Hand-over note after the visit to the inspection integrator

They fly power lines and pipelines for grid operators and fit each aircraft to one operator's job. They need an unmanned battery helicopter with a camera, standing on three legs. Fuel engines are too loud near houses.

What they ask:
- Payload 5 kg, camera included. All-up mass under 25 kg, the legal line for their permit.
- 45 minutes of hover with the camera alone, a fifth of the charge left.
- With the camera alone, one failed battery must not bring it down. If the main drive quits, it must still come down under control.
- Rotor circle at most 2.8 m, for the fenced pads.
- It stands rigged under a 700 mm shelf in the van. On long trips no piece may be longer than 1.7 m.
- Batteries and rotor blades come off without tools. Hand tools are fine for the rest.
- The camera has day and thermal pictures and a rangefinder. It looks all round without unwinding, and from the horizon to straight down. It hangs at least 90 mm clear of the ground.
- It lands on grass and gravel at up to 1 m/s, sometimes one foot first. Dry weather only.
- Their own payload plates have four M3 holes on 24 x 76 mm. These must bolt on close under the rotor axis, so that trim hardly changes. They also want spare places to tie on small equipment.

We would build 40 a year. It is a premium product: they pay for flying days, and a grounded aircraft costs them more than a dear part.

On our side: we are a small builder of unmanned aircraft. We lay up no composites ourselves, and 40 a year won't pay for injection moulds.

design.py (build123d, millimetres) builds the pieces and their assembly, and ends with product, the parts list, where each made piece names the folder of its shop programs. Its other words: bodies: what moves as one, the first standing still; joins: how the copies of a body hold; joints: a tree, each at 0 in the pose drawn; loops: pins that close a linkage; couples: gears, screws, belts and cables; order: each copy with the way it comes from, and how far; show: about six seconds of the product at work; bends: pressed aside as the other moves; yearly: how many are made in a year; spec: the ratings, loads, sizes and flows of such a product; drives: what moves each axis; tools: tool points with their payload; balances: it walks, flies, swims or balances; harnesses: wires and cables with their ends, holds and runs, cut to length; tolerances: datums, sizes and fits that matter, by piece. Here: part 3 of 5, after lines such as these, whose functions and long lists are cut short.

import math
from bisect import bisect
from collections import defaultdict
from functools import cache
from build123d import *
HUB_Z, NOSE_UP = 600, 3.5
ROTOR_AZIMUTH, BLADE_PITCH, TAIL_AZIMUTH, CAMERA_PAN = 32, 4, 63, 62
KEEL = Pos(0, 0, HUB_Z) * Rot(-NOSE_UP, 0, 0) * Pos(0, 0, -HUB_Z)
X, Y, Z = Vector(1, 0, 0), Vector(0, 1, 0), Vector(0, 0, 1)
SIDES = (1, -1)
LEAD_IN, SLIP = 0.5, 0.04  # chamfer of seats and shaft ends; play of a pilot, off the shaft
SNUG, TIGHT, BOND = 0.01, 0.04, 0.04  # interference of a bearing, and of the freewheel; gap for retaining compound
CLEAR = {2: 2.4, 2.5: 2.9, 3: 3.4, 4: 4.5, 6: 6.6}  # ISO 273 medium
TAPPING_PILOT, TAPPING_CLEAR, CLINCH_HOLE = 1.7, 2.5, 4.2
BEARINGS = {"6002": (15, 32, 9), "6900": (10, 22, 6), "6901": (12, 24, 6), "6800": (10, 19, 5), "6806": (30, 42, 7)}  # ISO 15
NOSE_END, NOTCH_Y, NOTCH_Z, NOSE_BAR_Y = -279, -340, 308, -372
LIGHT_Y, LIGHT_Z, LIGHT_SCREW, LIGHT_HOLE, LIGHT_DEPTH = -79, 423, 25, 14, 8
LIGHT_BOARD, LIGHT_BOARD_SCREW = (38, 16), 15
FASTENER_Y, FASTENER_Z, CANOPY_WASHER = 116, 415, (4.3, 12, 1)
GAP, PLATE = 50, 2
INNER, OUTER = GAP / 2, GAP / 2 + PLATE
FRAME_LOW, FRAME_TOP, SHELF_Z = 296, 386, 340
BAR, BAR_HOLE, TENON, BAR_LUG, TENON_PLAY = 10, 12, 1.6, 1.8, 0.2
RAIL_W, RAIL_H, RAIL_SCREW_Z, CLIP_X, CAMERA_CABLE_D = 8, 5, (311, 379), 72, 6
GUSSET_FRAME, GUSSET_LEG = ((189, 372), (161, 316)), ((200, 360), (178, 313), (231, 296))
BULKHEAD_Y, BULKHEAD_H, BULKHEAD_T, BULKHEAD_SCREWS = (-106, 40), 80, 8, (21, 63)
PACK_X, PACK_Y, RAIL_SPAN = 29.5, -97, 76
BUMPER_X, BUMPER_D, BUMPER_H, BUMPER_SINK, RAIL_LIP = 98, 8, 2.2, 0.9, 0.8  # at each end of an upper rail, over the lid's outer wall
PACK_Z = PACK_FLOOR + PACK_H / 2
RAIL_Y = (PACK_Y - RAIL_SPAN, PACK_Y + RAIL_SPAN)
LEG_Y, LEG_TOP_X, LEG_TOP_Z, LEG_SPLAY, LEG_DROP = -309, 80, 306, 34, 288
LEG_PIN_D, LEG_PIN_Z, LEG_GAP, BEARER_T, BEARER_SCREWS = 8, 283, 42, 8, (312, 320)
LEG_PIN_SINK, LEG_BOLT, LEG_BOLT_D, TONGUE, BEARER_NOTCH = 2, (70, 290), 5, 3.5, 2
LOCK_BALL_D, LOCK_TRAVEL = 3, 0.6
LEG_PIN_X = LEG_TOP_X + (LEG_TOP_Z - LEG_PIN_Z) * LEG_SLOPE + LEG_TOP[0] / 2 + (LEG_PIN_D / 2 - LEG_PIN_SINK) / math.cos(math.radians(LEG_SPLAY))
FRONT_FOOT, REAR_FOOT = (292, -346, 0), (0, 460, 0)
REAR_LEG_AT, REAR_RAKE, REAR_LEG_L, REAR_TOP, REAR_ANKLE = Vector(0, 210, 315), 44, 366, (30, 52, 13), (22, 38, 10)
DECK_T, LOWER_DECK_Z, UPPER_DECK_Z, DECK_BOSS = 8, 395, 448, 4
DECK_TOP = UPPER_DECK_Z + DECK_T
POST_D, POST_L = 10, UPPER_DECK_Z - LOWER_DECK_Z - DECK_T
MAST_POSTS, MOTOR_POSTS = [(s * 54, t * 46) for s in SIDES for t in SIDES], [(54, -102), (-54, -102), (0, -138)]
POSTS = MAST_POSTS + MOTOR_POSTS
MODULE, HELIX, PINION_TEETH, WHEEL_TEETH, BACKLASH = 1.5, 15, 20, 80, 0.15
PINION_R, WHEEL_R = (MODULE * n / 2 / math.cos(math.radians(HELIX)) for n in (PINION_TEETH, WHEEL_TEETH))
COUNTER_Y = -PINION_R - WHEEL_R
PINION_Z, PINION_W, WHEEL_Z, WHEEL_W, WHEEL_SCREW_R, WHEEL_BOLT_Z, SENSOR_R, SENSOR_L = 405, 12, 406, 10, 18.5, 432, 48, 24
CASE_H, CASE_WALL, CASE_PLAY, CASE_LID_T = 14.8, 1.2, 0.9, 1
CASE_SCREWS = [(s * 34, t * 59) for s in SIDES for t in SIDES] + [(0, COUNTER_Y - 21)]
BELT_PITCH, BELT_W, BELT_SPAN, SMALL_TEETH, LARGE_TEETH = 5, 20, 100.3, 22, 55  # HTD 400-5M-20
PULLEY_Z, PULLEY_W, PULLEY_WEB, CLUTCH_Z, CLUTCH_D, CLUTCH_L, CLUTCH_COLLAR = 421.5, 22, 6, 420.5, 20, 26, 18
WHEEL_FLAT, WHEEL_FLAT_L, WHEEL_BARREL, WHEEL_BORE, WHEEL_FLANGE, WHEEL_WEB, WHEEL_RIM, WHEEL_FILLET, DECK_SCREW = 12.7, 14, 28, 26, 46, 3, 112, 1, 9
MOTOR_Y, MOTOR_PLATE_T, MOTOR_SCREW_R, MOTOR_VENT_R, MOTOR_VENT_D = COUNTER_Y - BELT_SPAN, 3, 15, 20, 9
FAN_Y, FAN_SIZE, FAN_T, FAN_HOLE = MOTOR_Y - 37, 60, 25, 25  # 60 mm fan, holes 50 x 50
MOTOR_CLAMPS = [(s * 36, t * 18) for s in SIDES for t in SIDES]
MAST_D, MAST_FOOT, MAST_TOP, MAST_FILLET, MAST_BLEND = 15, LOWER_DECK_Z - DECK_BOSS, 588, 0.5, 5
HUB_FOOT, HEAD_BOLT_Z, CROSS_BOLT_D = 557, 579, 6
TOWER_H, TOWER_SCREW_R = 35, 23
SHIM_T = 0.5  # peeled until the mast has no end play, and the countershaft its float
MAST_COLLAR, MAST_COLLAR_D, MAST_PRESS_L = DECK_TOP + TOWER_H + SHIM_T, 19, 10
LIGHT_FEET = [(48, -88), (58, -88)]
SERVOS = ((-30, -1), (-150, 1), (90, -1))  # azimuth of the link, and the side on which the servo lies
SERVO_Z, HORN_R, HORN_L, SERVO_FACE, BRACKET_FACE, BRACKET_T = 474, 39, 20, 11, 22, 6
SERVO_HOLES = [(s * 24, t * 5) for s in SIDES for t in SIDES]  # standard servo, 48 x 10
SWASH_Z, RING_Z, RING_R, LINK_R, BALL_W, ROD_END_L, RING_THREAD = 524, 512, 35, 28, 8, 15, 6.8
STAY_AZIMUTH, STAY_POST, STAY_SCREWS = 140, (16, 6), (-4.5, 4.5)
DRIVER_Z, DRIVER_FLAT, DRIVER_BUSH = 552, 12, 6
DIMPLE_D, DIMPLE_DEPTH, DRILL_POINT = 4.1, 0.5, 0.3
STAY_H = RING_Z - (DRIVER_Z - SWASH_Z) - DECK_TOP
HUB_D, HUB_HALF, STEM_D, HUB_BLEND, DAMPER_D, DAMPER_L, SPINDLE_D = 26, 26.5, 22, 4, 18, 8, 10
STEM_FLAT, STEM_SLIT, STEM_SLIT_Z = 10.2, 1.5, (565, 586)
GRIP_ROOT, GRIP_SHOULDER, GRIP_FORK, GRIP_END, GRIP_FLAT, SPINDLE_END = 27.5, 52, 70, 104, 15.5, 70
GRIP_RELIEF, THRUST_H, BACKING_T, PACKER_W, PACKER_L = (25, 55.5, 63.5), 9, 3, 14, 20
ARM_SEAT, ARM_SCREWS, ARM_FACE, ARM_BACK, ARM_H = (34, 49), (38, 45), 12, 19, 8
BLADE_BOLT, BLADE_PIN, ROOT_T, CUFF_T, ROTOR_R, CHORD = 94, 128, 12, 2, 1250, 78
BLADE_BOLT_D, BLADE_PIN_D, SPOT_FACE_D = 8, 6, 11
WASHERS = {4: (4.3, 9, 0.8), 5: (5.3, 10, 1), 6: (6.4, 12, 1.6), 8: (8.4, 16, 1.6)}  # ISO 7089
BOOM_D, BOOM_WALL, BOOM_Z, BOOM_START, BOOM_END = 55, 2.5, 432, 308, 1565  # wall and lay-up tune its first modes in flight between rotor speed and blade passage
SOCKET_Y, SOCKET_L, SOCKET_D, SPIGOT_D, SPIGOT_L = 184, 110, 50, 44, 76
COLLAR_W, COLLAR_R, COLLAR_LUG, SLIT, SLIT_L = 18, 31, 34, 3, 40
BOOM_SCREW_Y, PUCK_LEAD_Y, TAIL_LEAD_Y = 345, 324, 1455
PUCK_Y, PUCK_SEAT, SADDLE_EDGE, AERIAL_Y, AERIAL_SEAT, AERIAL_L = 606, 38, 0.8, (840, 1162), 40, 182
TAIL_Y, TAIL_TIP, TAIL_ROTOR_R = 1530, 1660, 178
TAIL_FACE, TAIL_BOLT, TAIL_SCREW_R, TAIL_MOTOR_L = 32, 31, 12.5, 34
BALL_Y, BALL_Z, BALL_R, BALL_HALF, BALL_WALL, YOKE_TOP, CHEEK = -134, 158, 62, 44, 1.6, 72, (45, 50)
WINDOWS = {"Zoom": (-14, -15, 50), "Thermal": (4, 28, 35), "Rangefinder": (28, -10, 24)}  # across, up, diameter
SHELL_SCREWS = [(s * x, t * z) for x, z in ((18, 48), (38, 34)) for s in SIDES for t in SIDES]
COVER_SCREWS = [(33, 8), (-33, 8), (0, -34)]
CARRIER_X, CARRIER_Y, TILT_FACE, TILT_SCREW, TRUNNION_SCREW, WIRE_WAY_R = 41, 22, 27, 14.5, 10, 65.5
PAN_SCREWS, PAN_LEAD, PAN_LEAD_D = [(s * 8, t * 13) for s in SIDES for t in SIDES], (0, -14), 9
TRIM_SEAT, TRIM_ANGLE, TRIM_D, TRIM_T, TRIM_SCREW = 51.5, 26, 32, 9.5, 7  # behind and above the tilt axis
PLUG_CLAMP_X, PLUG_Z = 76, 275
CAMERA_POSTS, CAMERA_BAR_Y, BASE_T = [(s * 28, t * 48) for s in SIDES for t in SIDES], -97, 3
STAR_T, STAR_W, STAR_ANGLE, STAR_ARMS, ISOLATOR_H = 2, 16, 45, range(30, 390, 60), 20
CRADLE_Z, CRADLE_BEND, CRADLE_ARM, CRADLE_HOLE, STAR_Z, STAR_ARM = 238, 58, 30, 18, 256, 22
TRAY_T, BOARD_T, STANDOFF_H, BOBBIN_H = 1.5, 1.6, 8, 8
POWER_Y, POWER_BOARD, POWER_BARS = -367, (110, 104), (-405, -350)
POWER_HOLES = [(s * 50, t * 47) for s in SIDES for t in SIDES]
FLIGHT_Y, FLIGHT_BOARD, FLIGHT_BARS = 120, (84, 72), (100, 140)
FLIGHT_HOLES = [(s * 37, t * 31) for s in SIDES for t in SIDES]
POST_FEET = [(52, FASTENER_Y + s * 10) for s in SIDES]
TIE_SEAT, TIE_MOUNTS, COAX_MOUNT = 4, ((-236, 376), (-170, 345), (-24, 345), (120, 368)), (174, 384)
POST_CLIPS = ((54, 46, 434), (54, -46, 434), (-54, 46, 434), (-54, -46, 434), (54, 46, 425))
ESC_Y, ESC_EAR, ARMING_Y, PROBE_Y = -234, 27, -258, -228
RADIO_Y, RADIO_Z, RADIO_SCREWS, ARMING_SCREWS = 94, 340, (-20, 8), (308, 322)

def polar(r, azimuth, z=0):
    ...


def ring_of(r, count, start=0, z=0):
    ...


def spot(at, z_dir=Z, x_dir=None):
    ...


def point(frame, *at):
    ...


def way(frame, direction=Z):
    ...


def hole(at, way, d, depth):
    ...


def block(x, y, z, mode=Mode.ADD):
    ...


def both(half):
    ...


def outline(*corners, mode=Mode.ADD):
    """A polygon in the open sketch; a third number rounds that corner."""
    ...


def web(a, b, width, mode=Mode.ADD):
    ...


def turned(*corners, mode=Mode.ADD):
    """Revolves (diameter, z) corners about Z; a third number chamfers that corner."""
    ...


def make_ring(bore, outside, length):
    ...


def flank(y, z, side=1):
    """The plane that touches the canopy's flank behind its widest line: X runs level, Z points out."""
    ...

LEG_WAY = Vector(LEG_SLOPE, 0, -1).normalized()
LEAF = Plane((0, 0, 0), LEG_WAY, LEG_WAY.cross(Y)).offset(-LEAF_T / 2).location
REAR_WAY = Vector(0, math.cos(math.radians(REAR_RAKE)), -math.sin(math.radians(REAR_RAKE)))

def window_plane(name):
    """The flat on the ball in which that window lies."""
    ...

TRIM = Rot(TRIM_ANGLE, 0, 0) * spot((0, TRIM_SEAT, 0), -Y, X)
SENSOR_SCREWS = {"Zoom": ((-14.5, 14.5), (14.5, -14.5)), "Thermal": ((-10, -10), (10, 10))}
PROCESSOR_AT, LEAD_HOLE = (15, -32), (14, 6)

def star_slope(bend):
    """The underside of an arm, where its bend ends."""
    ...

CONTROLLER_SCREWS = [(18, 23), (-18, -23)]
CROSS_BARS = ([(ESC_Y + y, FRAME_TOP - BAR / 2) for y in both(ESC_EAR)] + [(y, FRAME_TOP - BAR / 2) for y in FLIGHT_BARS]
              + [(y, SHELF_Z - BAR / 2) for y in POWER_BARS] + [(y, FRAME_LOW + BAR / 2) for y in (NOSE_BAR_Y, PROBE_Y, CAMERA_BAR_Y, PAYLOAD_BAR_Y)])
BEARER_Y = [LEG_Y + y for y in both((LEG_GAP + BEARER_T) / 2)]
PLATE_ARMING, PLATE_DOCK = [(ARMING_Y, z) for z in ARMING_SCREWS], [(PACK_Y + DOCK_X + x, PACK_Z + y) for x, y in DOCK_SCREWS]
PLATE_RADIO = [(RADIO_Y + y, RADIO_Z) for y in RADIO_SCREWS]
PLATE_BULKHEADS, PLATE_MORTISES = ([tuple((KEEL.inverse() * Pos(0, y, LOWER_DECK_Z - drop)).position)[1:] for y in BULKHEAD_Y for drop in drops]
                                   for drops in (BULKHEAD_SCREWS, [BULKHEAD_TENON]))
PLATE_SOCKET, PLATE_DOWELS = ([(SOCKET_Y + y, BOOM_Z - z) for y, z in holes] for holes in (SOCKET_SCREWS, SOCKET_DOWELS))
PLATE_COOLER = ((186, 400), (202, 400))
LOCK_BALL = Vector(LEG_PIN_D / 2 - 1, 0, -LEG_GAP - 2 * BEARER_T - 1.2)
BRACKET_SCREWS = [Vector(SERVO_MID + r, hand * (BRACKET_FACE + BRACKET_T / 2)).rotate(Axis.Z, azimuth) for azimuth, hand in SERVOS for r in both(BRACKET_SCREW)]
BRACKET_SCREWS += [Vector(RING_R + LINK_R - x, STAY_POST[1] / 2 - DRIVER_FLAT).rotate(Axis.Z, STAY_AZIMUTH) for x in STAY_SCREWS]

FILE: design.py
@cache
def make_pitch_arm():
    """X runs out along the blade from the hub's centre."""
    inner, outer, face = ARM_SEAT[0] + 0.05, ARM_SEAT[1] - 0.05, LINK_R - BALL_W / 2
    with BuildPart() as arm:
        with BuildSketch():
            outline((outer, -ARM_FACE), (inner, -ARM_FACE), (inner, -14.8, 2.1), (22, -14.8, 10), (4, -17), (-4, -17, 1), (-4, -face, 1), (6, -face, 5),
                    (inner - 1, -ARM_BACK, 10), (outer, -ARM_BACK, 1))
        extrude(amount=ARM_H / 2, both=True)
        hole((0, -face, 0), Y, 3, 8)
        for x in ARM_SCREWS:
            hole((x, -ARM_BACK, 0), Y, 3.2, 8)
    return arm.part


CUFF_HOLES = ((BLADE_BOLT, BLADE_BOLT_D + 0.1), (BLADE_PIN, BLADE_PIN_D + 0.1))


@cache
def make_cuff_plate():
    """Two of these lead a blade's pull of 4.5 kN from its pin to the grip's bolt."""
    with BuildPart() as cuff:
        with BuildSketch():
            web((BLADE_BOLT, 0), (BLADE_PIN - 1, 0), 26)
        extrude(amount=CUFF_T)
        for x, d in CUFF_HOLES:
            hole((x, 0, 0), Z, d, CUFF_T)
    return cuff.part


# Shoulder screws: shoulder, its length, thread, its length, head, its height. Each shoulder ends just short of the nut's washer, so that the nut clamps.
SHOULDER_SCREWS = {"Blade bolt": (BLADE_BOLT_D, 32, 6, 11, 13, 3), "Head bolt": (CROSS_BOLT_D, 20, 5, 9.5, 10, 4.5), "Wheel bolt": (CROSS_BOLT_D, 25, 5, 9.5, 10, 4.5)}


@cache
def make_shoulder_screw(name):
    d, length, size, threaded, head, high = SHOULDER_SCREWS[name]
    with BuildPart() as bolt:
        turned((0, -length - threaded), (size, -length - threaded, size / 10), (size, -length), (d - SNUG, -length), (d - SNUG, 0), (head, 0), (head, high, 1), (0, high))
        hex_socket(high, d / 2, 2.5)
    return bolt.part


# Trays, boards and electric units

@cache
def make_power_tray():
    with BuildPart() as tray:
        with BuildSketch():
            RectangleRounded(POWER_BOARD[0] + 4, POWER_BOARD[1] + 4, 7)
            with GridLocations(66, 0, 2, 1):
                RectangleRounded(26, 70, 6, mode=Mode.SUBTRACT)
            with Locations(*POWER_HOLES):
                Circle(CLINCH_HOLE / 2, mode=Mode.SUBTRACT)
            with Locations(*[(x, y - POWER_Y) for x in both(BAR_HOLE) for y in POWER_BARS]):
                Circle(CLEAR[3] / 2, mode=Mode.SUBTRACT)
        extrude(amount=TRAY_T)
    return tray.part


@cache
def make_flight_tray():
    with BuildPart() as tray:
        with BuildSketch():
            RectangleRounded(122, FLIGHT_BOARD[1] + 2, 12)
            RectangleRounded(56, 26, 6, mode=Mode.SUBTRACT)
            with Locations(*FLIGHT_HOLES, *[(s * x, y - FLIGHT_Y) for x, y in POST_FEET for s in SIDES]):
                Circle(CLINCH_HOLE / 2, mode=Mode.SUBTRACT)
            with Locations(*[(x, y - FLIGHT_Y) for x in both(BAR_HOLE) for y in FLIGHT_BARS]):
                Circle(CLEAR[3] / 2, mode=Mode.SUBTRACT)
        extrude(amount=TRAY_T)
    return tray.part


@cache
def make_cooling_plate():
    """Hangs the tail motor's controller in the rotor wash, under the boom socket."""
    with BuildPart() as plate:
        with BuildSketch():
            outline((179, 408, 4), (179, 392, 4), (211, 392, 6), (215, 348, 3), (241, 348, 3), (241, 408, 6))
            with Locations(*PLATE_COOLER):
                Circle(CLINCH_HOLE / 2, mode=Mode.SUBTRACT)
        extrude(amount=TRAY_T)
    return plate.part


def bare_board(size, holes, d):
    with BuildPart() as board:
        with BuildSketch():
            RectangleRounded(*size, 3)
            with Locations(*holes):
                Circle(d / 2, mode=Mode.SUBTRACT)
        extrude(amount=BOARD_T)
    return board.part


@cache
def make_power_board():
    return bare_board(POWER_BOARD, POWER_HOLES, 3.2)


@cache
def make_flight_board():
    return bare_board(FLIGHT_BOARD, FLIGHT_HOLES, 3.2)


@cache
def make_light_board():
    return bare_board(LIGHT_BOARD, [(x, 0) for x in both(LIGHT_BOARD_SCREW)], 2.7)


@cache
def make_main_controller():
    with BuildPart() as controller:
        block(both(42), both(21), (4, 30))
        block(both(20), both(ESC_EAR + 5), (0, 4))
        with Locations((0, 0, 30)), GridLocations(6, 0, 13, 1):
            Box(3.5, 42, 12, mode=Mode.SUBTRACT)
        with GridLocations(2 * BAR_HOLE, 2 * ESC_EAR, 2, 2):
            Cylinder(CLEAR[3] / 2, 8, mode=Mode.SUBTRACT)
    return controller.part


@cache
def make_tail_controller():
    with BuildPart() as controller:
        with BuildSketch():
            RectangleRounded(24, 48, 2)
        extrude(amount=22)
    return controller.part


@cache
def make_radio():
    with BuildPart() as radio:
        with BuildSketch():
            RectangleRounded(54, 40, 3)
        extrude(amount=-14)
        for x in RADIO_SCREWS:
            hole((x, 0, 0), -Z, 3, 8)
    return radio.part


@cache
def make_arming_socket():
    """Its origin is the belly line; the loop plug goes in from below."""
    with BuildPart() as socket:
        block(both(INNER), both(9), (6, 32))
        block(both(14.1), both(6.1), (6, 22), Mode.SUBTRACT)
        for s in SIDES:
            block(both(6), (s * 8.2, s * 9), (20, 24), Mode.SUBTRACT)
            for z in ARMING_SCREWS:
                hole((s * INNER, 0, z - FRAME_LOW), X * -s, 3, 8)
    return socket.part


@cache
def make_arming_plug():
    """Two barbed arms lock it in its socket; pinching their tails frees it."""
    with BuildPart() as plug:
        block(both(14), both(6), (3, 22))
        block(both(5), both(9.5), (3, 4.5))
        with BuildSketch(Plane.YZ):
            for s in SIDES:
                outline(*[(s * y, z) for y, z in ((9.1, -6), (11.5, -6), (10.5, -3), (10.5, 23), (9.1, 23), (8.4, 20.8), (8.4, 20), (9.1, 20))])
        extrude(amount=5, both=True)
    return plug.part


@cache
def make_air_probe():
    with BuildPart() as probe:
        turned((0, -7), (3, -7), (3, 0), (11, 0), (11, 6), (9, 6), (9, 33, 1), (0, 33))
    return probe.part


@cache
def make_bobbin():
    with BuildPart() as bobbin:
        turned((0, -4), (3, -4), (3, 0), (8, 0), (7, BOBBIN_H / 2), (8, BOBBIN_H), (3, BOBBIN_H), (3, 2.5), (0, 2.5))
    return bobbin.part


@cache
def make_tie_mount():
    """The cable runs along X."""
    with BuildPart() as mount:
        block(both(6), both(6), (0, 1.2))
        block(both(3.5), both(2), (0, TIE_SEAT))
        block(both(2), both(2), (1.2, TIE_SEAT - 1.2), Mode.SUBTRACT)
    return mount.part


@cache
def make_post_clip():
    """Snaps round a deck post; the cable passes its bridge along Y."""
    with BuildPart() as clip:
        Cylinder(POST_D / 2 + 1.2, 6)
        block((0, POST_D / 2 + TIE_SEAT), both(3.5), both(2))
        block((POST_D / 2 + 1.2, POST_D / 2 + TIE_SEAT - 1.2), both(2), both(2), Mode.SUBTRACT)
        Cylinder(POST_D / 2, 6, mode=Mode.SUBTRACT)
        block((-POST_D, 0), both(POST_D / 2 - 0.5), both(3), Mode.SUBTRACT)
    return clip.part


# Standard parts: cap screws are class 12.9, button screws 10.9. Screws and rods in metal that have no lock nut go in with threadlocker;
# those through the canopy have a nylon patch instead.

def hex_socket(top, across, depth):
    with BuildSketch(Plane.XY.offset(top), mode=Mode.PRIVATE) as key:
        RegularPolygon(across / 2, 6, major_radius=False)
    extrude(key.sketch, -depth, mode=Mode.SUBTRACT)


@cache
def make_cap_screw(size, length):
    head, key = {2: (3.8, 1.5), 2.5: (4.5, 2), 3: (5.5, 2.5), 4: (7, 3), 5: (8.5, 4), 6: (10, 5)}[size]
    with BuildPart() as screw:
        turned((0, -length), (size, -length, size / 10), (size, 0), (head, 0), (head, size, size / 10), (0, size))
        hex_socket(size, key, 0.55 * size)
    return screw.part


@cache
def make_button_screw(size, length):
    head, key = {3: (5.7, 2), 4: (7.6, 2.5), 6: (10.5, 4)}[size]
    high = 0.55 * size
    with BuildPart() as screw:
        turned((0, -length), (size, -length, size / 10), (size, 0), (head, 0), (head, 0.15 * high), (0.9 * head, 0.4 * high), (0.5 * head, high), (0, high))
        hex_socket(high, key, 0.6 * high)
    return screw.part


@cache
def make_countersunk_screw(size, length):
    with BuildPart() as screw:
        turned((0, -length), (size, -length, size / 10), (size, -0.62 * size), (2.24 * size, 0), (0, 0))
        hex_socket(0, 2, 1.3)
    return screw.part


@cache
def make_tapping_screw(size, length):
    with BuildPart() as screw:
        turned((0, -length), (0.4, -length), (size, 1.8 - length), (size, 0), (4.2, 0), (4.2, 1.1), (2.8, 1.8), (0, 1.8))
        for a, b in ((1, 0.25), (0.25, 1)):
            block(both(a), both(b), (0.9, 2), Mode.SUBTRACT)
    return screw.part


@cache
def make_set_screw(size, length):
    with BuildPart() as screw:
        turned((0, -length), (size, -length, LEAD_IN), (size, 0), (0, 0))
        hex_socket(0, size / 2, 2)
    return screw.part


@cache
def make_rod(size, length):
    with BuildPart() as rod:
        turned((0, -length), (size, -length, 0.3), (size, 0, 0.3), (0, 0))
    return rod.part


@cache
def make_lock_nut(size):
    across, body, high = {4: (7, 3.2, 5), 5: (8, 4.7, 6.2), 6: (10, 5.2, 7)}[size]
    with BuildPart() as nut:
        with BuildSketch():
            RegularPolygon(across / 2, 6, major_radius=False)
        extrude(amount=body)
        turned((0, body), (0.94 * across, body), (0.8 * across, high), (0, high))
        hole((0, 0, 0), Z, size, high)
    return nut.part


@cache
def make_thin_nut():
    with BuildPart() as nut:
        with BuildSketch():
            RegularPolygon(5, 6, major_radius=False)
            Circle(3, mode=Mode.SUBTRACT)
        extrude(amount=3)
    return nut.part


@cache
def make_insert(size, length):
    with BuildPart() as insert:
        turned((size, 0), (size + 1, 0), (size + 1, -length), (size, -length))
    return insert.part


@cache
def make_clinch_nut():
    with BuildPart() as nut:
        turned((3, -0.9), (CLINCH_HOLE, -0.9), (CLINCH_HOLE, 0), (6.3, 0), (6.3, 1.5), (3, 1.5))
    return nut.part


@cache
def make_grooved_pin():
    with BuildPart() as pin:
        turned((0, 0), (3, 0, 0.3), (3, 4), (3.08, 5), (3.08, 7), (3, 8), (3, 12, 0.3), (0, 12))
    return pin.part


@cache
def make_thrust_race():
    with BuildPart() as race:
        turned((SPINDLE_D, 6.3), (24, 6.3), (24, THRUST_H), (SPINDLE_D, THRUST_H))
    return race.part


@cache
def make_bearing_ring(number, outer):
    bore, outside, width = BEARINGS[number]
    race = bore + 0.32 * (outside - bore)
    return make_ring(race + 0.4, outside, width) if outer else make_ring(bore, race, width)


# Where the copies stand, and the order in which they are fitted

places, bodies, joins = defaultdict(list), defaultdict(list, frame=[]), []
joints, loops = [], []
FLIP = Rot(180, 0, 0)
SIDE_VIEW, END_VIEW = Plane.YZ.location, Plane.XZ.location
HEAD = Pos(0, 0, HUB_Z) * Rot(0, 0, ROTOR_AZIMUTH)

BALL = KEEL * Pos(0, BALL_Y, BALL_Z) * Rot(0, 0, CAMERA_PAN)
TAIL = KEEL * spot((0, TAIL_Y, BOOM_Z), -X, Y)
STAR = KEEL * Pos(0, BALL_Y, STAR_Z)
POWER = KEEL * Pos(0, POWER_Y, SHELF_Z + STANDOFF_H)
FLIGHT = KEEL * Pos(0, FLIGHT_Y, FRAME_TOP + TRAY_T + BOBBIN_H)
STAY = spot(polar(RING_R + LINK_R, STAY_AZIMUTH, DECK_TOP + STAY_H), Z, polar(-1, STAY_AZIMUTH))
MOUNTS = [KEEL * spot((s * INNER, y, z), X * -s, Y) for s in SIDES[::-1] for y, z in TIE_MOUNTS]
MOUNTS += [KEEL * spot((INNER, *COAX_MOUNT), -X, Z), KEEL * spot((OUTER, LEG_Y, FRAME_LOW + 10), X, Z), BALL * spot((CHEEK[1], 0, 22), X, Z)]
CLIP = KEEL * Pos(CLIP_X, RAIL_Y[1], FRAME_TOP + RAIL_H)
MOTOR = Pos(0, MOTOR_Y, DECK_TOP + MOTOR_PLATE_T)
FAN = spot((0, FAN_Y, UPPER_DECK_Z + DECK_T / 2 + FAN_HOLE), -Y, X)
SENSOR = Pos(0, -SENSOR_R, WHEEL_Z - 1)
PACKS = [KEEL * spot((s * PACK_X, PACK_Y, PACK_Z), X * s, Y) for s in SIDES]
LIGHTS = [KEEL * flank(LIGHT_Y, LIGHT_Z, s).location for s in SIDES]
HORNS = [spot(polar(HORN_R + HORN_L, a, SERVO_Z) + polar(hand * SERVO_FACE, a + 90), polar(-hand, a + 90), polar(-1, a)) for a, hand in SERVOS]


def on_mast(z):
    return HEAD * Pos(0, 0, z - HUB_Z)


def on_boom(y):
    return KEEL * spot((0, y, BOOM_Z), Y, X)


def last(piece):
    return f"{piece}-{len(places[piece])}"


def place(piece, at, body):
    places[piece].append(at)
    bodies[body].append(last(piece))
    return last(piece)


def fit(piece, at, body="frame", come=Z, travel=60, join=None):
    """The step that brings one copy in, from the way `come` of its own frame; join is (copy, kind)."""
    name = place(piece, at, body)
    if join:
        joins.append([name, *join])
    return [{"put": [name], "from": way(at, come), "travel": travel}]


def fit_each(piece, spots, body="frame", travel=30):
    """Steps for like screws or small pieces; those that come the same way go in together."""
    steps = {}
    for at in spots:
        step = steps.setdefault(tuple(round(v, 3) for v in way(at)), {"put": [], "from": way(at), "travel": travel})
        step["put"].append(place(piece, at, body))
    return list(steps.values())


def fit_unit(parts, at, come=Z, travel=60):
    """The step for a bought unit of several parts, given as {piece: body}."""
    return [{"put": [place(piece, at, body) for piece, body in parts.items()], "from": way(at, come), "travel": travel}]


def fit_bearing(number, at, inner, outer, housing, come=Z, kind="press"):
    step = fit_unit({f"Bearing {number} inner": inner, f"Bearing {number} outer": outer}, at, come)
    joins.append([last(f"Bearing {number} outer"), housing, kind])
    return step


def clinched(piece, at, holes):
    """The steps for a sheet with clinch nuts under it."""
    steps = fit(piece, at)
    for p in holes:
        steps += fit("Clinch nut", at * Pos(p) * FLIP, travel=10, join=(last(piece), "press"))
    return steps


def group(name, steps, come, travel):
    return [{"group": name, "steps": steps}, {"put": ["@" + name], "from": come, "travel": travel}]


def joint(name, kind, on, moves, at, axis, **more):
    joints.append({"name": name, "type": kind, "on": on, "moves": moves, "at": at, "axis": axis, **more})


def on_plates(holes, stand=0, sides=SIDES):
    return [KEEL * spot((s * (OUTER + stand), y, z), X * s) for s in sides for y, z in holes]


def plate_steps(x, mounts):
    steps = fit("Side plate", KEEL * Pos(x, 0, 0) * SIDE_VIEW)
    for at in mounts:
        steps += fit("Tie mount", at, join=(last("Side plate"), "glue"))
    return steps


def frame_steps():
    """Each member is set into the starboard plate and screwed to it before the next comes; the port plate then closes the frame."""
    def screws(size, holes, sides=SIDES):
        return fit_each(f"Button screw {size}", on_plates(holes, sides=sides))

    cooler = KEEL * Pos(-OUTER - TRAY_T, 0, 0) * SIDE_VIEW
    steps = plate_steps(-OUTER, MOUNTS[:len(TIE_MOUNTS)]) + group("cooling plate", clinched("Cooling plate", cooler, PLATE_COOLER), -X, 30)
    steps += fit_each("Button screw M3x6", [KEEL * spot((-INNER, y, z), X) for y, z in PLATE_COOLER])
    for y, z in CROSS_BARS:
        steps += fit("Cross bar", KEEL * Pos(0, y, z) * Rot(180 * (z < FRAME_LOW + BAR), 0, 0), come=X) + screws("M3x8", [(y, z)], [-1])
    for k, y in enumerate(BULKHEAD_Y):
        steps += fit("Bulkhead", Pos(0, y, LOWER_DECK_Z) * END_VIEW, come=X) + screws("M4x10", PLATE_BULKHEADS[2 * k:2 * k + 2], [-1])
    socket = fit("Boom socket", on_boom(SOCKET_Y))
    for at in on_plates(PLATE_DOWELS):
        socket += fit("Dowel", at, travel=10, join=("Boom socket-1", "press"))
    steps += group("boom socket", socket, X, 60) + screws("M4x8", PLATE_SOCKET, [-1])
    steps += fit("Arming socket", KEEL * Pos(0, ARMING_Y, FRAME_LOW), come=X) + screws("M3x8", PLATE_ARMING, [-1])
    steps += fit("Battery dock", PACKS[1], come=-Z) + screws("M3x8", PLATE_DOCK, [-1])
    steps += fit("Gusset", KEEL * Pos(-OUTER - PLATE, 0, 0) * SIDE_VIEW, come=-Z)
    for y, z in GUSSET_FRAME:
        steps += fit("Frame spacer", KEEL * spot((-INNER, y, z), X)) + fit_each("Button screw M4x12", on_plates([(y, z)], PLATE, [-1]))
    port = plate_steps(INNER, MOUNTS[len(TIE_MOUNTS):-1]) + fit("Battery dock", PACKS[0], come=-Z) + screws("M3x8", PLATE_DOCK, [1])
    port += fit("Radio", KEEL * Pos(INNER, RADIO_Y, RADIO_Z) * SIDE_VIEW, come=-Z) + screws("M3x8", PLATE_RADIO, [1])
    steps += group("port plate", port, X, 60) + screws("M3x8", CROSS_BARS + PLATE_ARMING, [1]) + screws("M4x10", PLATE_BULKHEADS, [1]) + screws("M4x8", PLATE_SOCKET, [1])
    steps += fit("Gusset", KEEL * Pos(OUTER, 0, 0) * SIDE_VIEW) + fit_each("Button screw M4x12", on_plates(GUSSET_FRAME, PLATE, [1]))
    for y in RAIL_Y:
        for piece, z, come, screw in zip(("Lower rail", "Upper rail"), (FRAME_LOW, FRAME_TOP), (-Y, Y), RAIL_SCREW_Z):
            steps += fit(piece, KEEL * Pos(0, y, z) * END_VIEW, come=come) + screws("M4x10", [(y, screw)])
        for s in SIDES:
            steps += fit("Rail bumper", KEEL * Pos(s * BUMPER_X, y, FRAME_TOP + BUMPER_SINK) * FLIP, travel=20, join=(last("Upper rail"), "glue"))
    for piece, y, turn in zip(("Front bearer", "Rear bearer"), BEARER_Y, (180, 0)):
        steps += fit(piece, KEEL * Pos(0, y, 0) * Rot(0, 0, turn) * END_VIEW, come=-Y) + screws("M3x8", [(y, z) for z in BEARER_SCREWS])
    return steps


def leg_steps():
    steps, back = [], BEARER_Y[1] + BEARER_T / 2
    for s, side in zip(SIDES, ("Port", "Starboard")):
        top = KEEL * Pos(s * LEG_TOP_X, LEG_Y, LEG_TOP_Z) * Rot(0, 0, 90 - 90 * s)
        body, pin, ball = (f"{side.lower()} {name}" for name in ("leg", "leg pin", "lock ball"))
        bolt = KEEL * spot((s * LEG_BOLT[0], back, LEG_BOLT[1]), Y, -Z)
        steps += fit("Bearer spacer", bolt * Pos(0, 0, -BEARER_T - LEG_GAP), come=X) + fit("Washer M5", bolt) + fit("Cap screw M5x60", bolt * Pos(0, 0, WASHERS[5][2]), travel=70)
        leg = fit("Front leg", top, body) + fit("Front spar", top * LEAF, body, -X, 400, (last("Front leg"), "glue"))
        leg += fit(f"{side} foot", Pos(s * FRONT_FOOT[0], FRONT_FOOT[1]), body, way(top, LEG_WAY), join=(last("Front spar"), "glue"))
        steps += group(body, leg, way(top, LEG_WAY), 80)
        joins.append([f"{side} foot-1", last("Front leg"), "glue"])
        head = KEEL * spot((s * LEG_PIN_X, BEARER_Y[0] - BEARER_T / 2, LEG_PIN_Z), -Y, X)
        steps += [{"put": [place("Leg pin", head, pin), place("Lock ball", head * Pos(LOCK_BALL), ball)], "from": way(head), "travel": 80}]
        joint(ball, "slide", pin, ball, point(head, *LOCK_BALL), way(head, -X), range=[0, LOCK_TRAVEL], holds_by=[last("Lock ball"), last("Leg pin")])
        joint(pin, "slide", "frame", pin, point(head), way(head), range=[0, 70], comes_out=True, after={ball: LOCK_TRAVEL}, holds_by=[last("Lock ball"), "Rear bearer-1"])
        joint(body, "slide", "frame", body, point(top, *LEG_WAY * 20), way(top, LEG_WAY), range=[0, 50], comes_out=True, lifted=True,
              after={ball: LOCK_TRAVEL, pin: LEG_GAP + 2 * BEARER_T - 1}, holds_by=[last("Leg pin"), last("Front leg")])
    leg = fit("Rear leg", KEEL * Pos(REAR_LEG_AT)) + fit("Rear spar", KEEL * spot(REAR_LEG_AT, REAR_WAY, X), travel=400, join=("Rear leg-1", "glue"))
    leg += fit("Rear foot", Pos(REAR_FOOT), come=way(KEEL, REAR_WAY), join=("Rear spar-1", "glue"))
    joins.append(["Rear foot-1", "Rear leg-1", "glue"])
    steps += group("rear leg", leg, way(KEEL, REAR_WAY), 100)
    return steps + fit_each("Cap screw M4x65", on_plates(GUSSET_LEG, PLATE, [1]), travel=80) + fit_each("Lock nut M4", on_plates(GUSSET_LEG, PLATE, [-1]))


def cross_bolt(piece, z, across, flat):
    """A fitted bolt through a hub and the mast, with both shear planes on its ground shoulder."""
    head, tail = (on_mast(z) * spot(across * (s * flat), across * s) for s in SIDES)
    return fit(piece, head, "rotor", travel=36) + fit("Washer M5", tail, "rotor", travel=12) + fit("Lock nut M5", tail * Pos(0, 0, WASHERS[5][2]), "rotor", travel=12)


def transmission_steps():
    floor, width = LOWER_DECK_Z + DECK_T, BEARINGS["6002"][2]
    lower = fit("Lower deck", Pos(0, 0, LOWER_DECK_Z))
    lower += fit_bearing("6002", Pos(0, 0, MAST_FOOT), "rotor", "frame", "Lower deck-1", -Z, "glue")
    lower += fit_bearing("6900", Pos(0, COUNTER_Y, floor - BEARINGS["6900"][2]), "countershaft", "frame", "Lower deck-1", kind="glue")
    lower += fit("Speed sensor", SENSOR, come=-Z) + fit("Thin nut M6", Pos(0, -SENSOR_R, LOWER_DECK_Z) * FLIP)
    lower += fit_each("Deck post", [Pos(x, y, floor) for x, y in POSTS]) + fit_each("Cap screw M4x16", [spot((x, y, LOWER_DECK_Z), -Z) for x, y in MAST_POSTS])
    lower += fit_each("Button screw M4x12", [spot((x, y, LOWER_DECK_Z + 2.5), -Z) for x, y in MOTOR_POSTS])
    steps = group("lower deck", lower, Z, 60) + fit_each("Cap screw M4x12", [Pos(s * DECK_SCREW, y, floor - 4.5) for s in SIDES for y in BULKHEAD_Y])

    at = Pos(0, 0, WHEEL_Z) * Rot(0, 0, WHEEL_TURN)
    wheel = fit("Main wheel", at, "rotor") + fit("Wheel hub", at, "rotor")
    wheel += fit_each("Cap screw M3x8", [at * spot(p, -Z) for p in ring_of(WHEEL_SCREW_R, 6)], "rotor")
    steps += fit("Gear case", Pos(0, 0, floor), join=("Lower deck-1", "glue"))
    steps += fit("Countershaft", Pos(0, COUNTER_Y, PINION_Z) * Rot(0, 0, PINION_TURN), "countershaft", join=("Bearing 6900 inner-1", "press"))
    steps += group("main wheel", wheel, Z, 60)
    steps[-1].update(lead=2 * math.pi * WHEEL_R / math.tan(math.radians(HELIX)), at=point(at))
    lid = Pos(0, 0, floor + CASE_H)
    steps += fit("Gear lid", lid) + fit_each("Tapping screw 2.2x6.5", [lid * Pos(x, y, CASE_LID_T) for x, y in CASE_SCREWS])
    pulley = fit("Large pulley", Pos(0, COUNTER_Y, PULLEY_Z), "countershaft")
    pulley += fit_unit({"Freewheel": "countershaft", "Freewheel sleeve": "countershaft"}, Pos(0, COUNTER_Y, CLUTCH_Z))
    joins.extend([["Freewheel-1", "Large pulley-1", "press"], ["Freewheel sleeve-1", "Countershaft-1", "press"]])
    steps += group("large pulley", pulley, Z, 60) + fit("Thrust washer", Pos(0, COUNTER_Y, UPPER_DECK_Z - 1), "countershaft")
    steps += fit("Thin shim", Pos(0, COUNTER_Y, UPPER_DECK_Z - SHIM_T), "countershaft")
    steps += fit("Belt", Pos(0, COUNTER_Y, PULLEY_Z + (PULLEY_W - BELT_W) / 2))

    upper = fit("Upper deck", Pos(0, 0, UPPER_DECK_Z))
    upper += fit("Bearing tower", Pos(0, 0, DECK_TOP)) + fit_each("Cap screw M3x10", [Pos(p) for p in ring_of(TOWER_SCREW_R, 4, z=DECK_TOP + 3)], travel=50)
    upper += fit_bearing("6002", Pos(0, 0, DECK_TOP + TOWER_H - width), "rotor", "frame", "Bearing tower-1")
    for horn in HORNS:
        upper += fit("Servo bracket", spot(point(horn, 10, 0, SERVO_FACE - BRACKET_FACE), way(horn), Z.cross(way(horn))), come=Y)
    upper += fit("Stay post", STAY) + fit_each("Cap screw M3x10", [spot(p + Z * (UPPER_DECK_Z + 3.5), -Z) for p in BRACKET_SCREWS])
    steps += group("upper deck", upper, Z, 60) + fit_each("Cap screw M4x16", [Pos(x, y, DECK_TOP) for x, y in MAST_POSTS])
    steps += fit_unit({"Bearing 6900 inner": "countershaft", "Bearing 6900 outer": "frame"}, Pos(0, COUNTER_Y, UPPER_DECK_Z))
    joins.append(["Bearing 6900 inner-2", "Countershaft-1", "press"])
    steps += fit("Main controller", KEEL * Pos(0, ESC_Y, FRAME_TOP))
    steps += fit_each("Cap screw M3x10", [KEEL * Pos(x, ESC_Y + y, FRAME_TOP + 4) for x in both(BAR_HOLE) for y in both(ESC_EAR)], travel=50)
    steps += fit("Motor deck", Pos(0, 0, UPPER_DECK_Z)) + fit_each("Cap screw M4x16", [Pos(x, y, DECK_TOP) for x, y in MOTOR_POSTS])

    motor = fit_unit({"Main motor stator": "frame", "Main motor bell": "motor"}, MOTOR) + fit("Motor plate", Pos(0, MOTOR_Y, DECK_TOP), come=-Z)
    motor += fit_each("Button screw M4x10", [MOTOR * spot(p, -Z) for p in ring_of(MOTOR_SCREW_R, 4, 45, -MOTOR_PLATE_T)])
    motor += fit("Small pulley", Pos(0, MOTOR_Y, PULLEY_Z), "motor", -Z) + fit("Set screw M4x8", spot((3.5 + 8, MOTOR_Y, PULLEY_Z + PULLEY_W / 2), X), "motor")
    joins.append(["Small pulley-1", "Main motor bell-1", "glue"])
    steps += group("main motor", motor, Z, 60) + fit_each("Washer M4", [MOTOR * Pos(p) for p in MOTOR_CLAMPS], travel=60)
    steps += fit_each("Cap screw M4x12", [MOTOR * Pos(x, y, 0.8) for x, y in MOTOR_CLAMPS], travel=70)

    steps += fit("Mast shim", on_mast(MAST_COLLAR - SHIM_T), "rotor")
    steps += fit("Mast", on_mast(MAST_FOOT), "rotor", travel=120, join=("Bearing 6002 inner-2", "press"))
    steps += cross_bolt("Wheel bolt", WHEEL_BOLT_Z, Y, WHEEL_FLAT)
    return steps + fit("Mast cap", on_mast(MAST_FOOT) * FLIP, "rotor") + fit("Cap screw M6x16", on_mast(MAST_FOOT - 3) * FLIP, "rotor")


def link_steps(name, rod, ends):
    """A threaded rod with two rod ends; each end is (body, ball centre, the way its screw's head looks)."""
    (on, a, eye), (other, b, _) = ends
    along, length = (b - a).normalized(), int(rod.split("x")[1])
    steps = fit(rod, spot((a + b) / 2 + along * (length / 2), along), name)
    for (body, at, out), toward in zip(ends, (along, -along)):
        eye = out - toward * out.dot(toward)
        steps += [{"put": [place("Rod end", spot(at, eye, toward), name), place("Rod end ball", spot(at, out), body)], "from": -toward, "travel": 20}]
    joint(name, "ball", on, name, a, along, range={"tilt": [-20, 20], "lean": [-20, 20], "turn": [-5, 5]})
    loops.append({"between": [name, other], "type": "ball", "at": b, "axis": along})
    return steps


def ball_screw(body, at, out):
    return fit("Button screw M3x14", spot(at + out * (BALL_W / 2), out), body, travel=16)


def servo_link(horn, azimuth, k):
    return (f"horn {k}", point(horn, HORN_L, 0, SERVO_FACE), way(horn)), ("standing ring", polar(RING_R, azimuth, RING_Z), polar(1, azimuth))


GRIPS = {name: HEAD * Rot(0, 0, turn) * Rot(-BLADE_PITCH, 0, 0) for name, turn in (("A", 0), ("B", 180))}


def pitch_link(name):
    grip = GRIPS[name]
    out = way(grip, X).cross(Z)
    return ("turning ring", out * LINK_R + Z * SWASH_Z, out), (f"grip {name}", point(grip, 0, -LINK_R, 0), way(grip, -Y))


def scissor_steps(name, base, body, ring, up):
    """An arm and a link that let a ring of the swashplate rise and tilt, but not turn against `body`; up is 1 if the ring lies above, else -1."""
    arm, link, rise = f"{name} arm", f"{name} link", up * (DRIVER_Z - SWASH_Z)
    pivot, knee, ball = base * spot((0, DRIVER_FLAT, 0), Y), base * spot((LINK_R, 0, 0), Y, Z * up), base * spot((LINK_R, 0, rise), X, Z * -up)
    steps = fit("Driver link", knee, link) + fit("Link rod M3x12", base * spot((LINK_R, 0, 7 * up), Z * -up), link, -Z) + fit_unit({"Rod end": link, "Rod end ball": ring}, ball, -X)
    steps = group(link, steps, Z, 60) + ball_screw(ring, point(ball), Vector(ball.position.X, ball.position.Y).normalized())
    steps += [{"put": [place("Driver arm", base, arm)], "path": [way(base, Y) * 5, Z * 60]}]
    for at, owner in ((pivot, body), (knee * Pos(0, 0, 3), link)):
        steps += fit("Driver bush", at, owner, travel=20) + fit("Button screw M3x10", at * Pos(0, 0, DRIVER_BUSH), owner, travel=20)
    joint(arm, "hinge", body, arm, point(pivot, 0, 0, DRIVER_BUSH / 2), way(pivot), range=[-35, 35])
    joint(f"{name} knee", "hinge", arm, link, point(knee, 0, 0, 3 + DRIVER_BUSH / 2), way(pivot), range=[-40, 40])
    loops.append({"between": [link, ring], "type": "ball", "at": point(ball), "axis": way(ball)})
    return steps


def control_steps():
    centre, steps = on_mast(SWASH_Z), []
    joint("collective", "slide", "rotor", "swash ball", point(centre), Z, range=[-8, 6])
    joint("cyclic", "ball", "swash ball", "turning ring", point(centre), Z, range={"tilt": [-10, 10], "lean": [-10, 10], "turn": [-1, 1]})
    joint("swash bearing", "hinge", "turning ring", "standing ring", Z * RING_Z, Z)
    for k, (horn, (azimuth, _)) in enumerate(zip(HORNS, SERVOS), 1):
        joint(f"servo {k}", "hinge", "frame", f"horn {k}", point(horn), polar(1, azimuth + 90), range=[-30, 30])
        servo = fit_unit({"Servo case": "frame", "Servo output": f"horn {k}"}, horn)
        servo += fit("Servo horn", horn * Pos(0, 0, 2), f"horn {k}") + fit("Button screw M3x6", horn * Pos(0, 0, 7), f"horn {k}")
        ends = servo_link(horn, azimuth, k)
        steps += group(f"servo {k}", servo, Z, 60)
        steps += fit_each("Button screw M3x8", [horn * Pos(10 + x, y, SERVO_FACE - BRACKET_FACE + 2.5) for x, y in SERVO_HOLES], travel=9)
        steps += group(f"servo link {k}", link_steps(f"servo link {k}", "Link rod M3x22", ends), Z, 60) + ball_screw(*ends[0])

    swash = fit("Standing ring", Pos(0, 0, RING_Z), "standing ring")
    swash += fit_bearing("6806", Pos(0, 0, RING_Z - 2.5), "turning ring", "standing ring", "Standing ring-1", kind="glue")
    swash += fit("Turning ring", centre, "turning ring", join=("Bearing 6806 inner-1", "glue"))
    swash += fit_unit({"Swash socket": "turning ring", "Swash ball": "swash ball"}, centre)
    joins.append(["Swash socket-1", "Turning ring-1", "glue"])
    steps += group("swashplate", swash, Z, 100)
    for k, (horn, (azimuth, _)) in enumerate(zip(HORNS, SERVOS), 1):
        steps += ball_screw(*servo_link(horn, azimuth, k)[1])
    steps += scissor_steps("stay", STAY, "frame", "standing ring", 1)

    collar = on_mast(DRIVER_Z)
    tip = MAST_D / 2 - DIMPLE_DEPTH - DRILL_POINT * (DIMPLE_D - 3)
    steps += fit("Driver collar", collar, "rotor") + fit("Set screw M4x6", collar * spot((-tip - 6, 0, 0), -X), "rotor", travel=20)
    steps += scissor_steps("driver", collar, "rotor", "turning ring", -1)
    for name in GRIPS:
        ends = pitch_link(name)
        steps += group(f"pitch link {name}", link_steps(f"pitch link {name}", "Link rod M3x62", ends), Z, 60) + ball_screw(*ends[0])
    return steps


def head_steps():
    steps = []
    head = fit("Rotor hub", HEAD, "rotor")
    for name, grip in GRIPS.items():
        head += fit("Head damper", grip * spot((HUB_HALF - DAMPER_L, 0, 0), X), "rotor", join=("Rotor hub-1", "press"))
    head += fit("Spindle", HEAD * spot((0, 0, 0), X), "rotor", travel=110)
    for name, grip in GRIPS.items():
        body, along = f"grip {name}", grip * spot((0, 0, 0), X, -Z)
        joint(f"pitch {name}", "hinge", "rotor", body, point(along, 0, 0, GRIP_SHOULDER), way(grip, -X), range=[-12 - BLADE_PITCH, 15 - BLADE_PITCH])
        stack = fit("Blade grip", along, body) + fit_bearing("6900", along * Pos(0, 0, GRIP_ROOT), "rotor", body, last("Blade grip"), -Z)
        stack += fit_unit({"Thrust housing race": body, "Thrust shaft race": "rotor"}, along * Pos(0, 0, GRIP_SHOULDER))
        stack += fit("Backing ring", along * Pos(0, 0, GRIP_SHOULDER + THRUST_H), "rotor")
        stack += fit_unit({"Bearing 6901 inner": "rotor", "Bearing 6901 outer": body}, along * Pos(0, 0, GRIP_SHOULDER + THRUST_H + BACKING_T))
        stack += fit("Pitch arm", grip, body, -Y) + fit_each("Button screw M3x12", [grip * spot((x, -ARM_BACK, 0), -Y) for x in ARM_SCREWS], body)
        aside, on = group(body, stack, way(along), 60)
        steps += [aside]
        head += fit("Shim", along * Pos(0, 0, HUB_HALF), "rotor") + [on]
        head += fit("Spindle cap", along * Pos(0, 0, SPINDLE_END), "rotor") + fit("Cap screw M6x16", along * Pos(0, 0, SPINDLE_END + 3), "rotor")
    steps += group("rotor head", head, Z, 60)
    steps[-1]["aside"] = {copy: way(grip, -Y) * 3 for name, grip in GRIPS.items() for copy in (*bodies[f"pitch link {name}"], bodies[f"grip {name}"][0])}
    steps += cross_bolt("Head bolt", HEAD_BOLT_Z, X, STEM_FLAT)
    for name, grip in GRIPS.items():
        body = f"grip {name}"
        steps += ball_screw(*pitch_link(name)[1])
        steps += fit_each("Lug packer", [grip * spot((BLADE_BOLT, 0, 0), X, Z * s) for s in SIDES], body)
        for z in (ROOT_T / 2, -ROOT_T / 2 - CUFF_T):
            steps += fit("Cuff plate", grip * Pos(0, 0, z), body, X)
        steps += fit("Blade bolt", grip * Pos(BLADE_BOLT, 0, GRIP_FLAT), body)
        under = grip * Pos(BLADE_BOLT, 0, -GRIP_FLAT) * FLIP
        for piece, z in (("Washer M8", 0), ("Washer M6", WASHERS[8][2]), ("Lock nut M6", WASHERS[8][2] + WASHERS[6][2])):
            steps += fit(piece, under * Pos(0, 0, z), body, travel=14)
        steps += fit("Main blade", grip, body, X, 80)
        steps += fit("Blade pin", grip * Pos(BLADE_PIN, 0, ROOT_T / 2 + CUFF_T), body, join=(last("Cuff plate"), "snap"))
    return steps


TAIL_MOTOR = TAIL * Pos(0, 0, TAIL_FACE)
TAIL_ESC = KEEL * Pos(-OUTER, 228, 376) * SIDE_VIEW


def boom_steps():
    mouth = SOCKET_Y + SOCKET_L
    collar = on_boom(mouth - COLLAR_W / 2)
    steps = fit("Boom receptacle", on_boom(mouth - SPIGOT_L), travel=100, join=("Boom socket-1", "glue")) + fit("Boom collar", collar, join=("Boom socket-1", "clamp"))
    boom = fit("Boom", on_boom(BOOM_START)) + fit("Boom spigot", on_boom(mouth), come=-Z, join=("Boom-1", "glue"))
    boom += fit_each("Button screw M3x6", [on_boom(BOOM_SCREW_Y) * spot(p, p) for p in ring_of(BOOM_D / 2, 4, 45)])
    cone = fit("Tail cone", on_boom(BOOM_END), join=("Boom-1", "glue"))
    for x in both(TAIL_BOLT):
        cone += fit("Insert M4x6", TAIL * Pos(x, 0, BOOM_D / 2 - BOOM_WALL - 0.5), join=("Tail cone-1", "press"))
    aside, on = group("tail cone", cone, way(KEEL, Y), 90)
    steps, boom = steps + [aside], boom + [on]
    boom += fit("Puck saddle", KEEL * Pos(0, PUCK_Y, BOOM_Z), join=("Boom-1", "glue"))
    boom += fit("Satellite receiver", KEEL * Pos(0, PUCK_Y, BOOM_Z + PUCK_SEAT), join=("Puck saddle-1", "glue"))
    boom += fit("Grommet", on_boom(TAIL_LEAD_Y) * spot((-BOOM_D / 2, 0, 0), -X), join=("Boom-1", "snap"))
    boom += fit("Sleeve grommet", KEEL * Pos(0, PUCK_LEAD_Y, BOOM_Z + BOOM_D / 2 - 6), join=("Boom spigot-1", "glue"))
    for y in AERIAL_Y:
        under = KEEL * Pos(0, y, BOOM_Z) * FLIP
        boom += fit("Aerial base", under, join=("Boom-1", "glue")) + fit("Aerial socket", under * Pos(0, 0, AERIAL_SEAT), join=(last("Aerial base"), "glue"))
        boom += fit("Aerial", under * Pos(0, 0, AERIAL_SEAT + 5))
    turn = TAIL_MOTOR * Rot(0, 0, -TAIL_AZIMUTH - NOSE_UP)
    motor = [{"put": [place("Tail motor stator", TAIL_MOTOR, "frame"), place("Tail motor bell", turn, "tail rotor")]}] + fit("Tail mount", TAIL, come=-Z)
    motor += fit_each("Button screw M3x6", [TAIL_MOTOR * spot(p, -Z) for p in ring_of(TAIL_SCREW_R, 4, 45, -2.5)])
    aside, on = group("tail motor", motor, -X, 40)
    steps, boom = steps + [aside], boom + [on] + fit_each("Cap screw M4x12", [TAIL_MOTOR * Pos(x, 0) for x in both(TAIL_BOLT)])
    boom += fit("Boom plug", on_boom(mouth - SPIGOT_L), come=-Z, travel=30, join=("Boom spigot-1", "glue"))
    steps += group("boom", boom, way(KEEL, Y), 100)
    steps += fit("Button screw M4x12", collar * spot((COLLAR_R - 1, 0, 0), X)) + fit("Cap screw M4x16", collar * spot((8, COLLAR_LUG, 0), X))
    steps += fit("Tail propeller", turn * Pos(0, 0, TAIL_MOTOR_L + 4) * FLIP, "tail rotor", -Z)  # pushes the tail to port, against the clockwise rotor
    steps += fit_each("Button screw M3x12", [turn * Pos(0, y, TAIL_MOTOR_L + 8) for y in both(6)], "tail rotor")
    return steps


def electric_steps():
    tray = KEEL * Pos(0, POWER_Y, SHELF_Z)
    shelf = fit("Power tray", tray)
    for p in POWER_HOLES:
        shelf += fit("Standoff", tray * Pos(p), come=-Z, join=("Power tray-1", "press"))
    steps = group("power tray", shelf, way(KEEL), 40)
    steps += fit_each("Button screw M3x8", [KEEL * Pos(x, y, SHELF_Z + TRAY_T) for x in both(BAR_HOLE) for y in POWER_BARS])
    steps += fit("Power board", POWER) + fit_each("Button screw M3x6", [POWER * Pos(x, y, BOARD_T) for x, y in POWER_HOLES])
    steps += fit("Fan", FAN, travel=30) + fit_each("Cap screw M4x35", [FAN * Pos(x, -FAN_HOLE, FAN_T) for x in both(FAN_HOLE)], travel=40)
    steps += fit("Tail controller", TAIL_ESC, join=("Cooling plate-1", "glue"))
    steps += fit("Air probe", KEEL * Pos(BAR_HOLE, PROBE_Y, FRAME_LOW) * FLIP)
    for x, y, z in POST_CLIPS:
        steps += fit("Post clip", spot((x, y, z), Z, X * x), come=X, travel=20, join=(f"Deck post-{POSTS.index((x, y)) + 1}", "snap"))
    steps += fit("Cable clip", CLIP) + fit("Button screw M3x6", CLIP * Pos(0, 0, 2))
    top = FRAME_TOP + TRAY_T
    feet = [(s * x, y - FLIGHT_Y) for x, y in POST_FEET for s in SIDES]
    steps += [{"group": "flight tray", "steps": clinched("Flight tray", KEEL * Pos(0, FLIGHT_Y, FRAME_TOP), FLIGHT_HOLES + feet)},
              {"put": ["@flight tray"], "path": [way(KEEL) * 3, X * 130]}]
    steps += fit_each("Button screw M3x8", [KEEL * Pos(x, y, top) for x in both(BAR_HOLE) for y in FLIGHT_BARS])
    steps += fit_each("Bobbin", [FLIGHT * Pos(x, y, -BOBBIN_H) for x, y in FLIGHT_HOLES], travel=20)
    steps += fit("Flight board", FLIGHT, travel=25) + fit_each("Button screw M3x6", [FLIGHT * Pos(x, y, BOARD_T) for x, y in FLIGHT_HOLES], travel=20)
    for s, side, light in zip(SIDES, ("Port", "Starboard"), LIGHTS):
        bracket = fit(f"{side} light bracket", Pos(0, 0, LOWER_DECK_Z + DECK_T))
        for x in both(LIGHT_SCREW):
            bracket += fit("Insert M3x5", light * Pos(x, 0, -2.2), join=(last(f"{side} light bracket"), "press"))
        bracket += fit("Light board", light * Pos(0, 0, -LIGHT_DEPTH))
        bracket += fit_each("Tapping screw 2.2x6.5", [light * Pos(x, 0, BOARD_T - LIGHT_DEPTH) for x in both(LIGHT_BOARD_SCREW)])
        steps += group(f"{side} light", bracket, X * s, 60)
        steps += fit_each("Button screw M3x10", [Pos(s * x, y, LOWER_DECK_Z + DECK_T + 3) for x, y in LIGHT_FEET], travel=70)
        post = fit(f"{side} canopy post", KEEL * Pos(0, FASTENER_Y, top))
        post += fit("Insert M4x6", KEEL * flank(FASTENER_Y, FASTENER_Z, s).offset(-1.7).location, join=(last(f"{side} canopy post"), "press"))
        steps += group(f"{side} canopy post", post, way(KEEL), 40) + fit_each("Button screw M3x6", [KEEL * Pos(s * x, y, top + 3) for x, y in POST_FEET])
    return steps

def camera_steps():
    base, cradle = KEEL * Pos(0, BALL_Y, FRAME_LOW - BASE_T), KEEL * Pos(0, BALL_Y, CRADLE_Z)
    hanger = fit("Camera base", base) + fit_each("Camera post", [base * Pos(p) * FLIP for p in CAMERA_POSTS])
    hanger += fit_each("Countersunk screw M3x10", [base * Pos(x, y, BASE_T) for x, y in CAMERA_POSTS])
    steps = group("camera base", hanger, way(KEEL, -Z), 40)
    steps += fit_each("Button screw M3x8", [base * Pos(x, y - BALL_Y) * FLIP for x in both(BAR_HOLE) for y in (RAIL_Y[0], CAMERA_BAR_Y)])

    arms = [cradle * Rot(0, 0, azimuth) * star_slope(CRADLE_BEND) * Pos(CRADLE_HOLE, 0) for azimuth in STAR_ARMS]
    mount = fit("Cradle", cradle) + fit_each("Isolator", [arm * Pos(0, 0, STAR_T) for arm in arms], travel=15)
    mount += fit_each("Button screw M3x6", [arm * FLIP for arm in arms])
    plate = clinched("Gimbal plate", STAR, CONTROLLER_SCREWS)
    plate += fit("Plug clamp", KEEL * Pos(PLUG_CLAMP_X, BALL_Y, PLUG_Z) * FLIP, come=-Z) + fit("Button screw M3x10", STAR * Pos(PLUG_CLAMP_X, 0) * FLIP)
    aside, on = group("gimbal plate", plate, way(STAR), 60)
    steps, mount = steps + [aside], mount + [on]
    mount += fit_each("Button screw M3x6", [arm * Pos(0, 0, ISOLATOR_H + 2 * STAR_T) for arm in arms]) + fit("Pan housing", STAR, come=-Z)
    under = Pos(0, 0, STAR_Z - BALL_Z - 2) * FLIP
    mount += [{"put": [place("Pan motor stator", STAR * Pos(0, 0, -2) * FLIP, "frame"), place("Pan motor bell", BALL * under, "yoke")], "from": way(KEEL, -Z), "travel": 40}]
    mount += fit_each("Cap screw M2.5x8", [STAR * Pos(x, y, STAR_T) for x, y in PAN_SCREWS])
    mount += [{"put": [place("Slip ring case", STAR * Pos(0, 0, STAR_T), "frame"), place("Slip ring shaft", STAR * Pos(0, 0, STAR_T), "yoke")], "from": way(KEEL), "travel": 40}]
    joins.append(["Slip ring case-1", "Gimbal plate-1", "glue"])
    mount += fit("Gimbal controller", STAR * Pos(0, 0, STAR_T)) + fit_each("Button screw M3x5", [STAR * Pos(x, y, STAR_T + 2) for x, y in CONTROLLER_SCREWS])
    steps += group("camera mount", mount, way(KEEL, -Z), 60) + fit_each("Button screw M3x8", [cradle * Pos(p) * FLIP for p in CAMERA_POSTS])
    steps += fit("Yoke", BALL, "yoke", -Z, 30) + fit_each("Cap screw M2.5x8", [BALL * Pos(x, y, YOKE_TOP - 4) * FLIP for x, y in PAN_SCREWS], "yoke")
    steps += fit("Tie mount", MOUNTS[-1], "yoke", travel=15, join=("Yoke-1", "glue"))

    back = 3 - CARRIER_Y
    core = fit("Camera carrier", BALL, "ball") + fit_bearing("6800", BALL * spot((-CARRIER_X, 0, 0), X), "yoke", "ball", "Camera carrier-1", -Z, "glue")
    core += fit_unit({"Tilt motor stator": "yoke", "Tilt motor bell": "ball"}, BALL * spot((CHEEK[0], 0, 0), -X, Y), -Z)
    core += fit_each("Cap screw M2.5x6", [BALL * spot((TILT_FACE - 3, 0, z), -X) for z in both(TILT_SCREW)], "ball")
    for name in SENSOR_SCREWS:
        x, z, _ = WINDOWS[name]
        sensor = BALL * spot((x, back, z), -Y, X)
        core += fit(f"{name} camera", sensor, "ball", -Z, 80) + fit_each("Cap screw M2x6", [sensor * Pos(u, v, 3) for u, v in SENSOR_SCREWS[name]], "ball")
    processor = BALL * spot((PROCESSOR_AT[0], back, PROCESSOR_AT[1]), -Y, X)
    core += fit("Video processor", processor, "ball", -Z) + fit_each("Cap screw M2x6", [processor * Pos(x, 0, 3) for x in both(5)], "ball")
    x, z, _ = WINDOWS["Rangefinder"]
    core += fit("Rangefinder", BALL * spot((x, -CARRIER_Y, z), -Y), "ball", join=("Camera carrier-1", "glue"))
    trim = BALL * TRIM
    rear = fit("Rear shell", BALL, "ball") + fit("Trim weight", trim, "ball") + fit_each("Tapping screw 2.2x16", [trim * Pos(x, 0, TRIM_T) for x in both(TRIM_SCREW)], "ball")
    aside, on = group("rear shell", rear, way(BALL, Y), 70)
    steps, core = steps + [aside], core + fit("Front shell", BALL, "ball", -Y, 70) + [on]
    for s in SIDES:
        core += fit_each("Tapping screw 2.2x9.5", [BALL * spot((x, s * (CARRIER_Y + 2.5), z), Y * s) for x, z in SHELL_SCREWS], "ball")
    for name in WINDOWS:
        core += fit(f"{name} window", BALL * window_plane(name).offset(-2).location, "ball", travel=20, join=("Front shell-1", "glue"))
    steps += group("camera ball", core, way(BALL, -Z), 120)
    steps += fit_each("Cap screw M2.5x8", [BALL * spot((CHEEK[1], y, 0), X) for y in both(TILT_SCREW)], "yoke")
    steps += fit("Trunnion", BALL * spot((-CHEEK[1], 0, 0), X, Y), "yoke", -Z, 30, ("Bearing 6800 inner-1", "press"))
    steps += fit_each("Tapping screw 2.2x6.5", [BALL * spot((-CHEEK[1] - 2, y, 0), -X) for y in both(TRUNNION_SCREW)], "yoke")
    for cover in (BALL, BALL * Rot(0, 0, 180)):
        steps += fit("Yoke cover", cover, "yoke", X, 30) + fit_each("Tapping screw 2.2x6.5", [cover * spot((CHEEK[1] + 2, y, z), X) for y, z in COVER_SCREWS], "yoke")
    return steps


def cover_steps():
    steps = fit("Nose", KEEL, come=-Y, travel=170) + fit_each("Cap screw M3x10", [KEEL * spot((x, NOSE_BAR_Y, FRAME_LOW - 3), -Z) for x in both(BAR_HOLE)], travel=45)
    steps += fit("Canopy", KEEL, come=Z.rotate(Axis.X, NOSE_UP), travel=240)
    for s, side, light in zip(SIDES, ("Port", "Starboard"), LIGHTS):
        steps += fit(f"{side} light fairing", light) + fit("Light lens", light * Pos(0, 0, 2), join=(last(f"{side} light fairing"), "glue"))
        steps += fit_each("Button screw M3x12", [light * Pos(x, 0, 4) for x in both(LIGHT_SCREW)])
        fastener = KEEL * flank(FASTENER_Y, FASTENER_Z, s).location
        steps += fit("Canopy washer", fastener) + fit("Button screw M4x10", fastener * Pos(0, 0, CANOPY_WASHER[2]))
    return steps
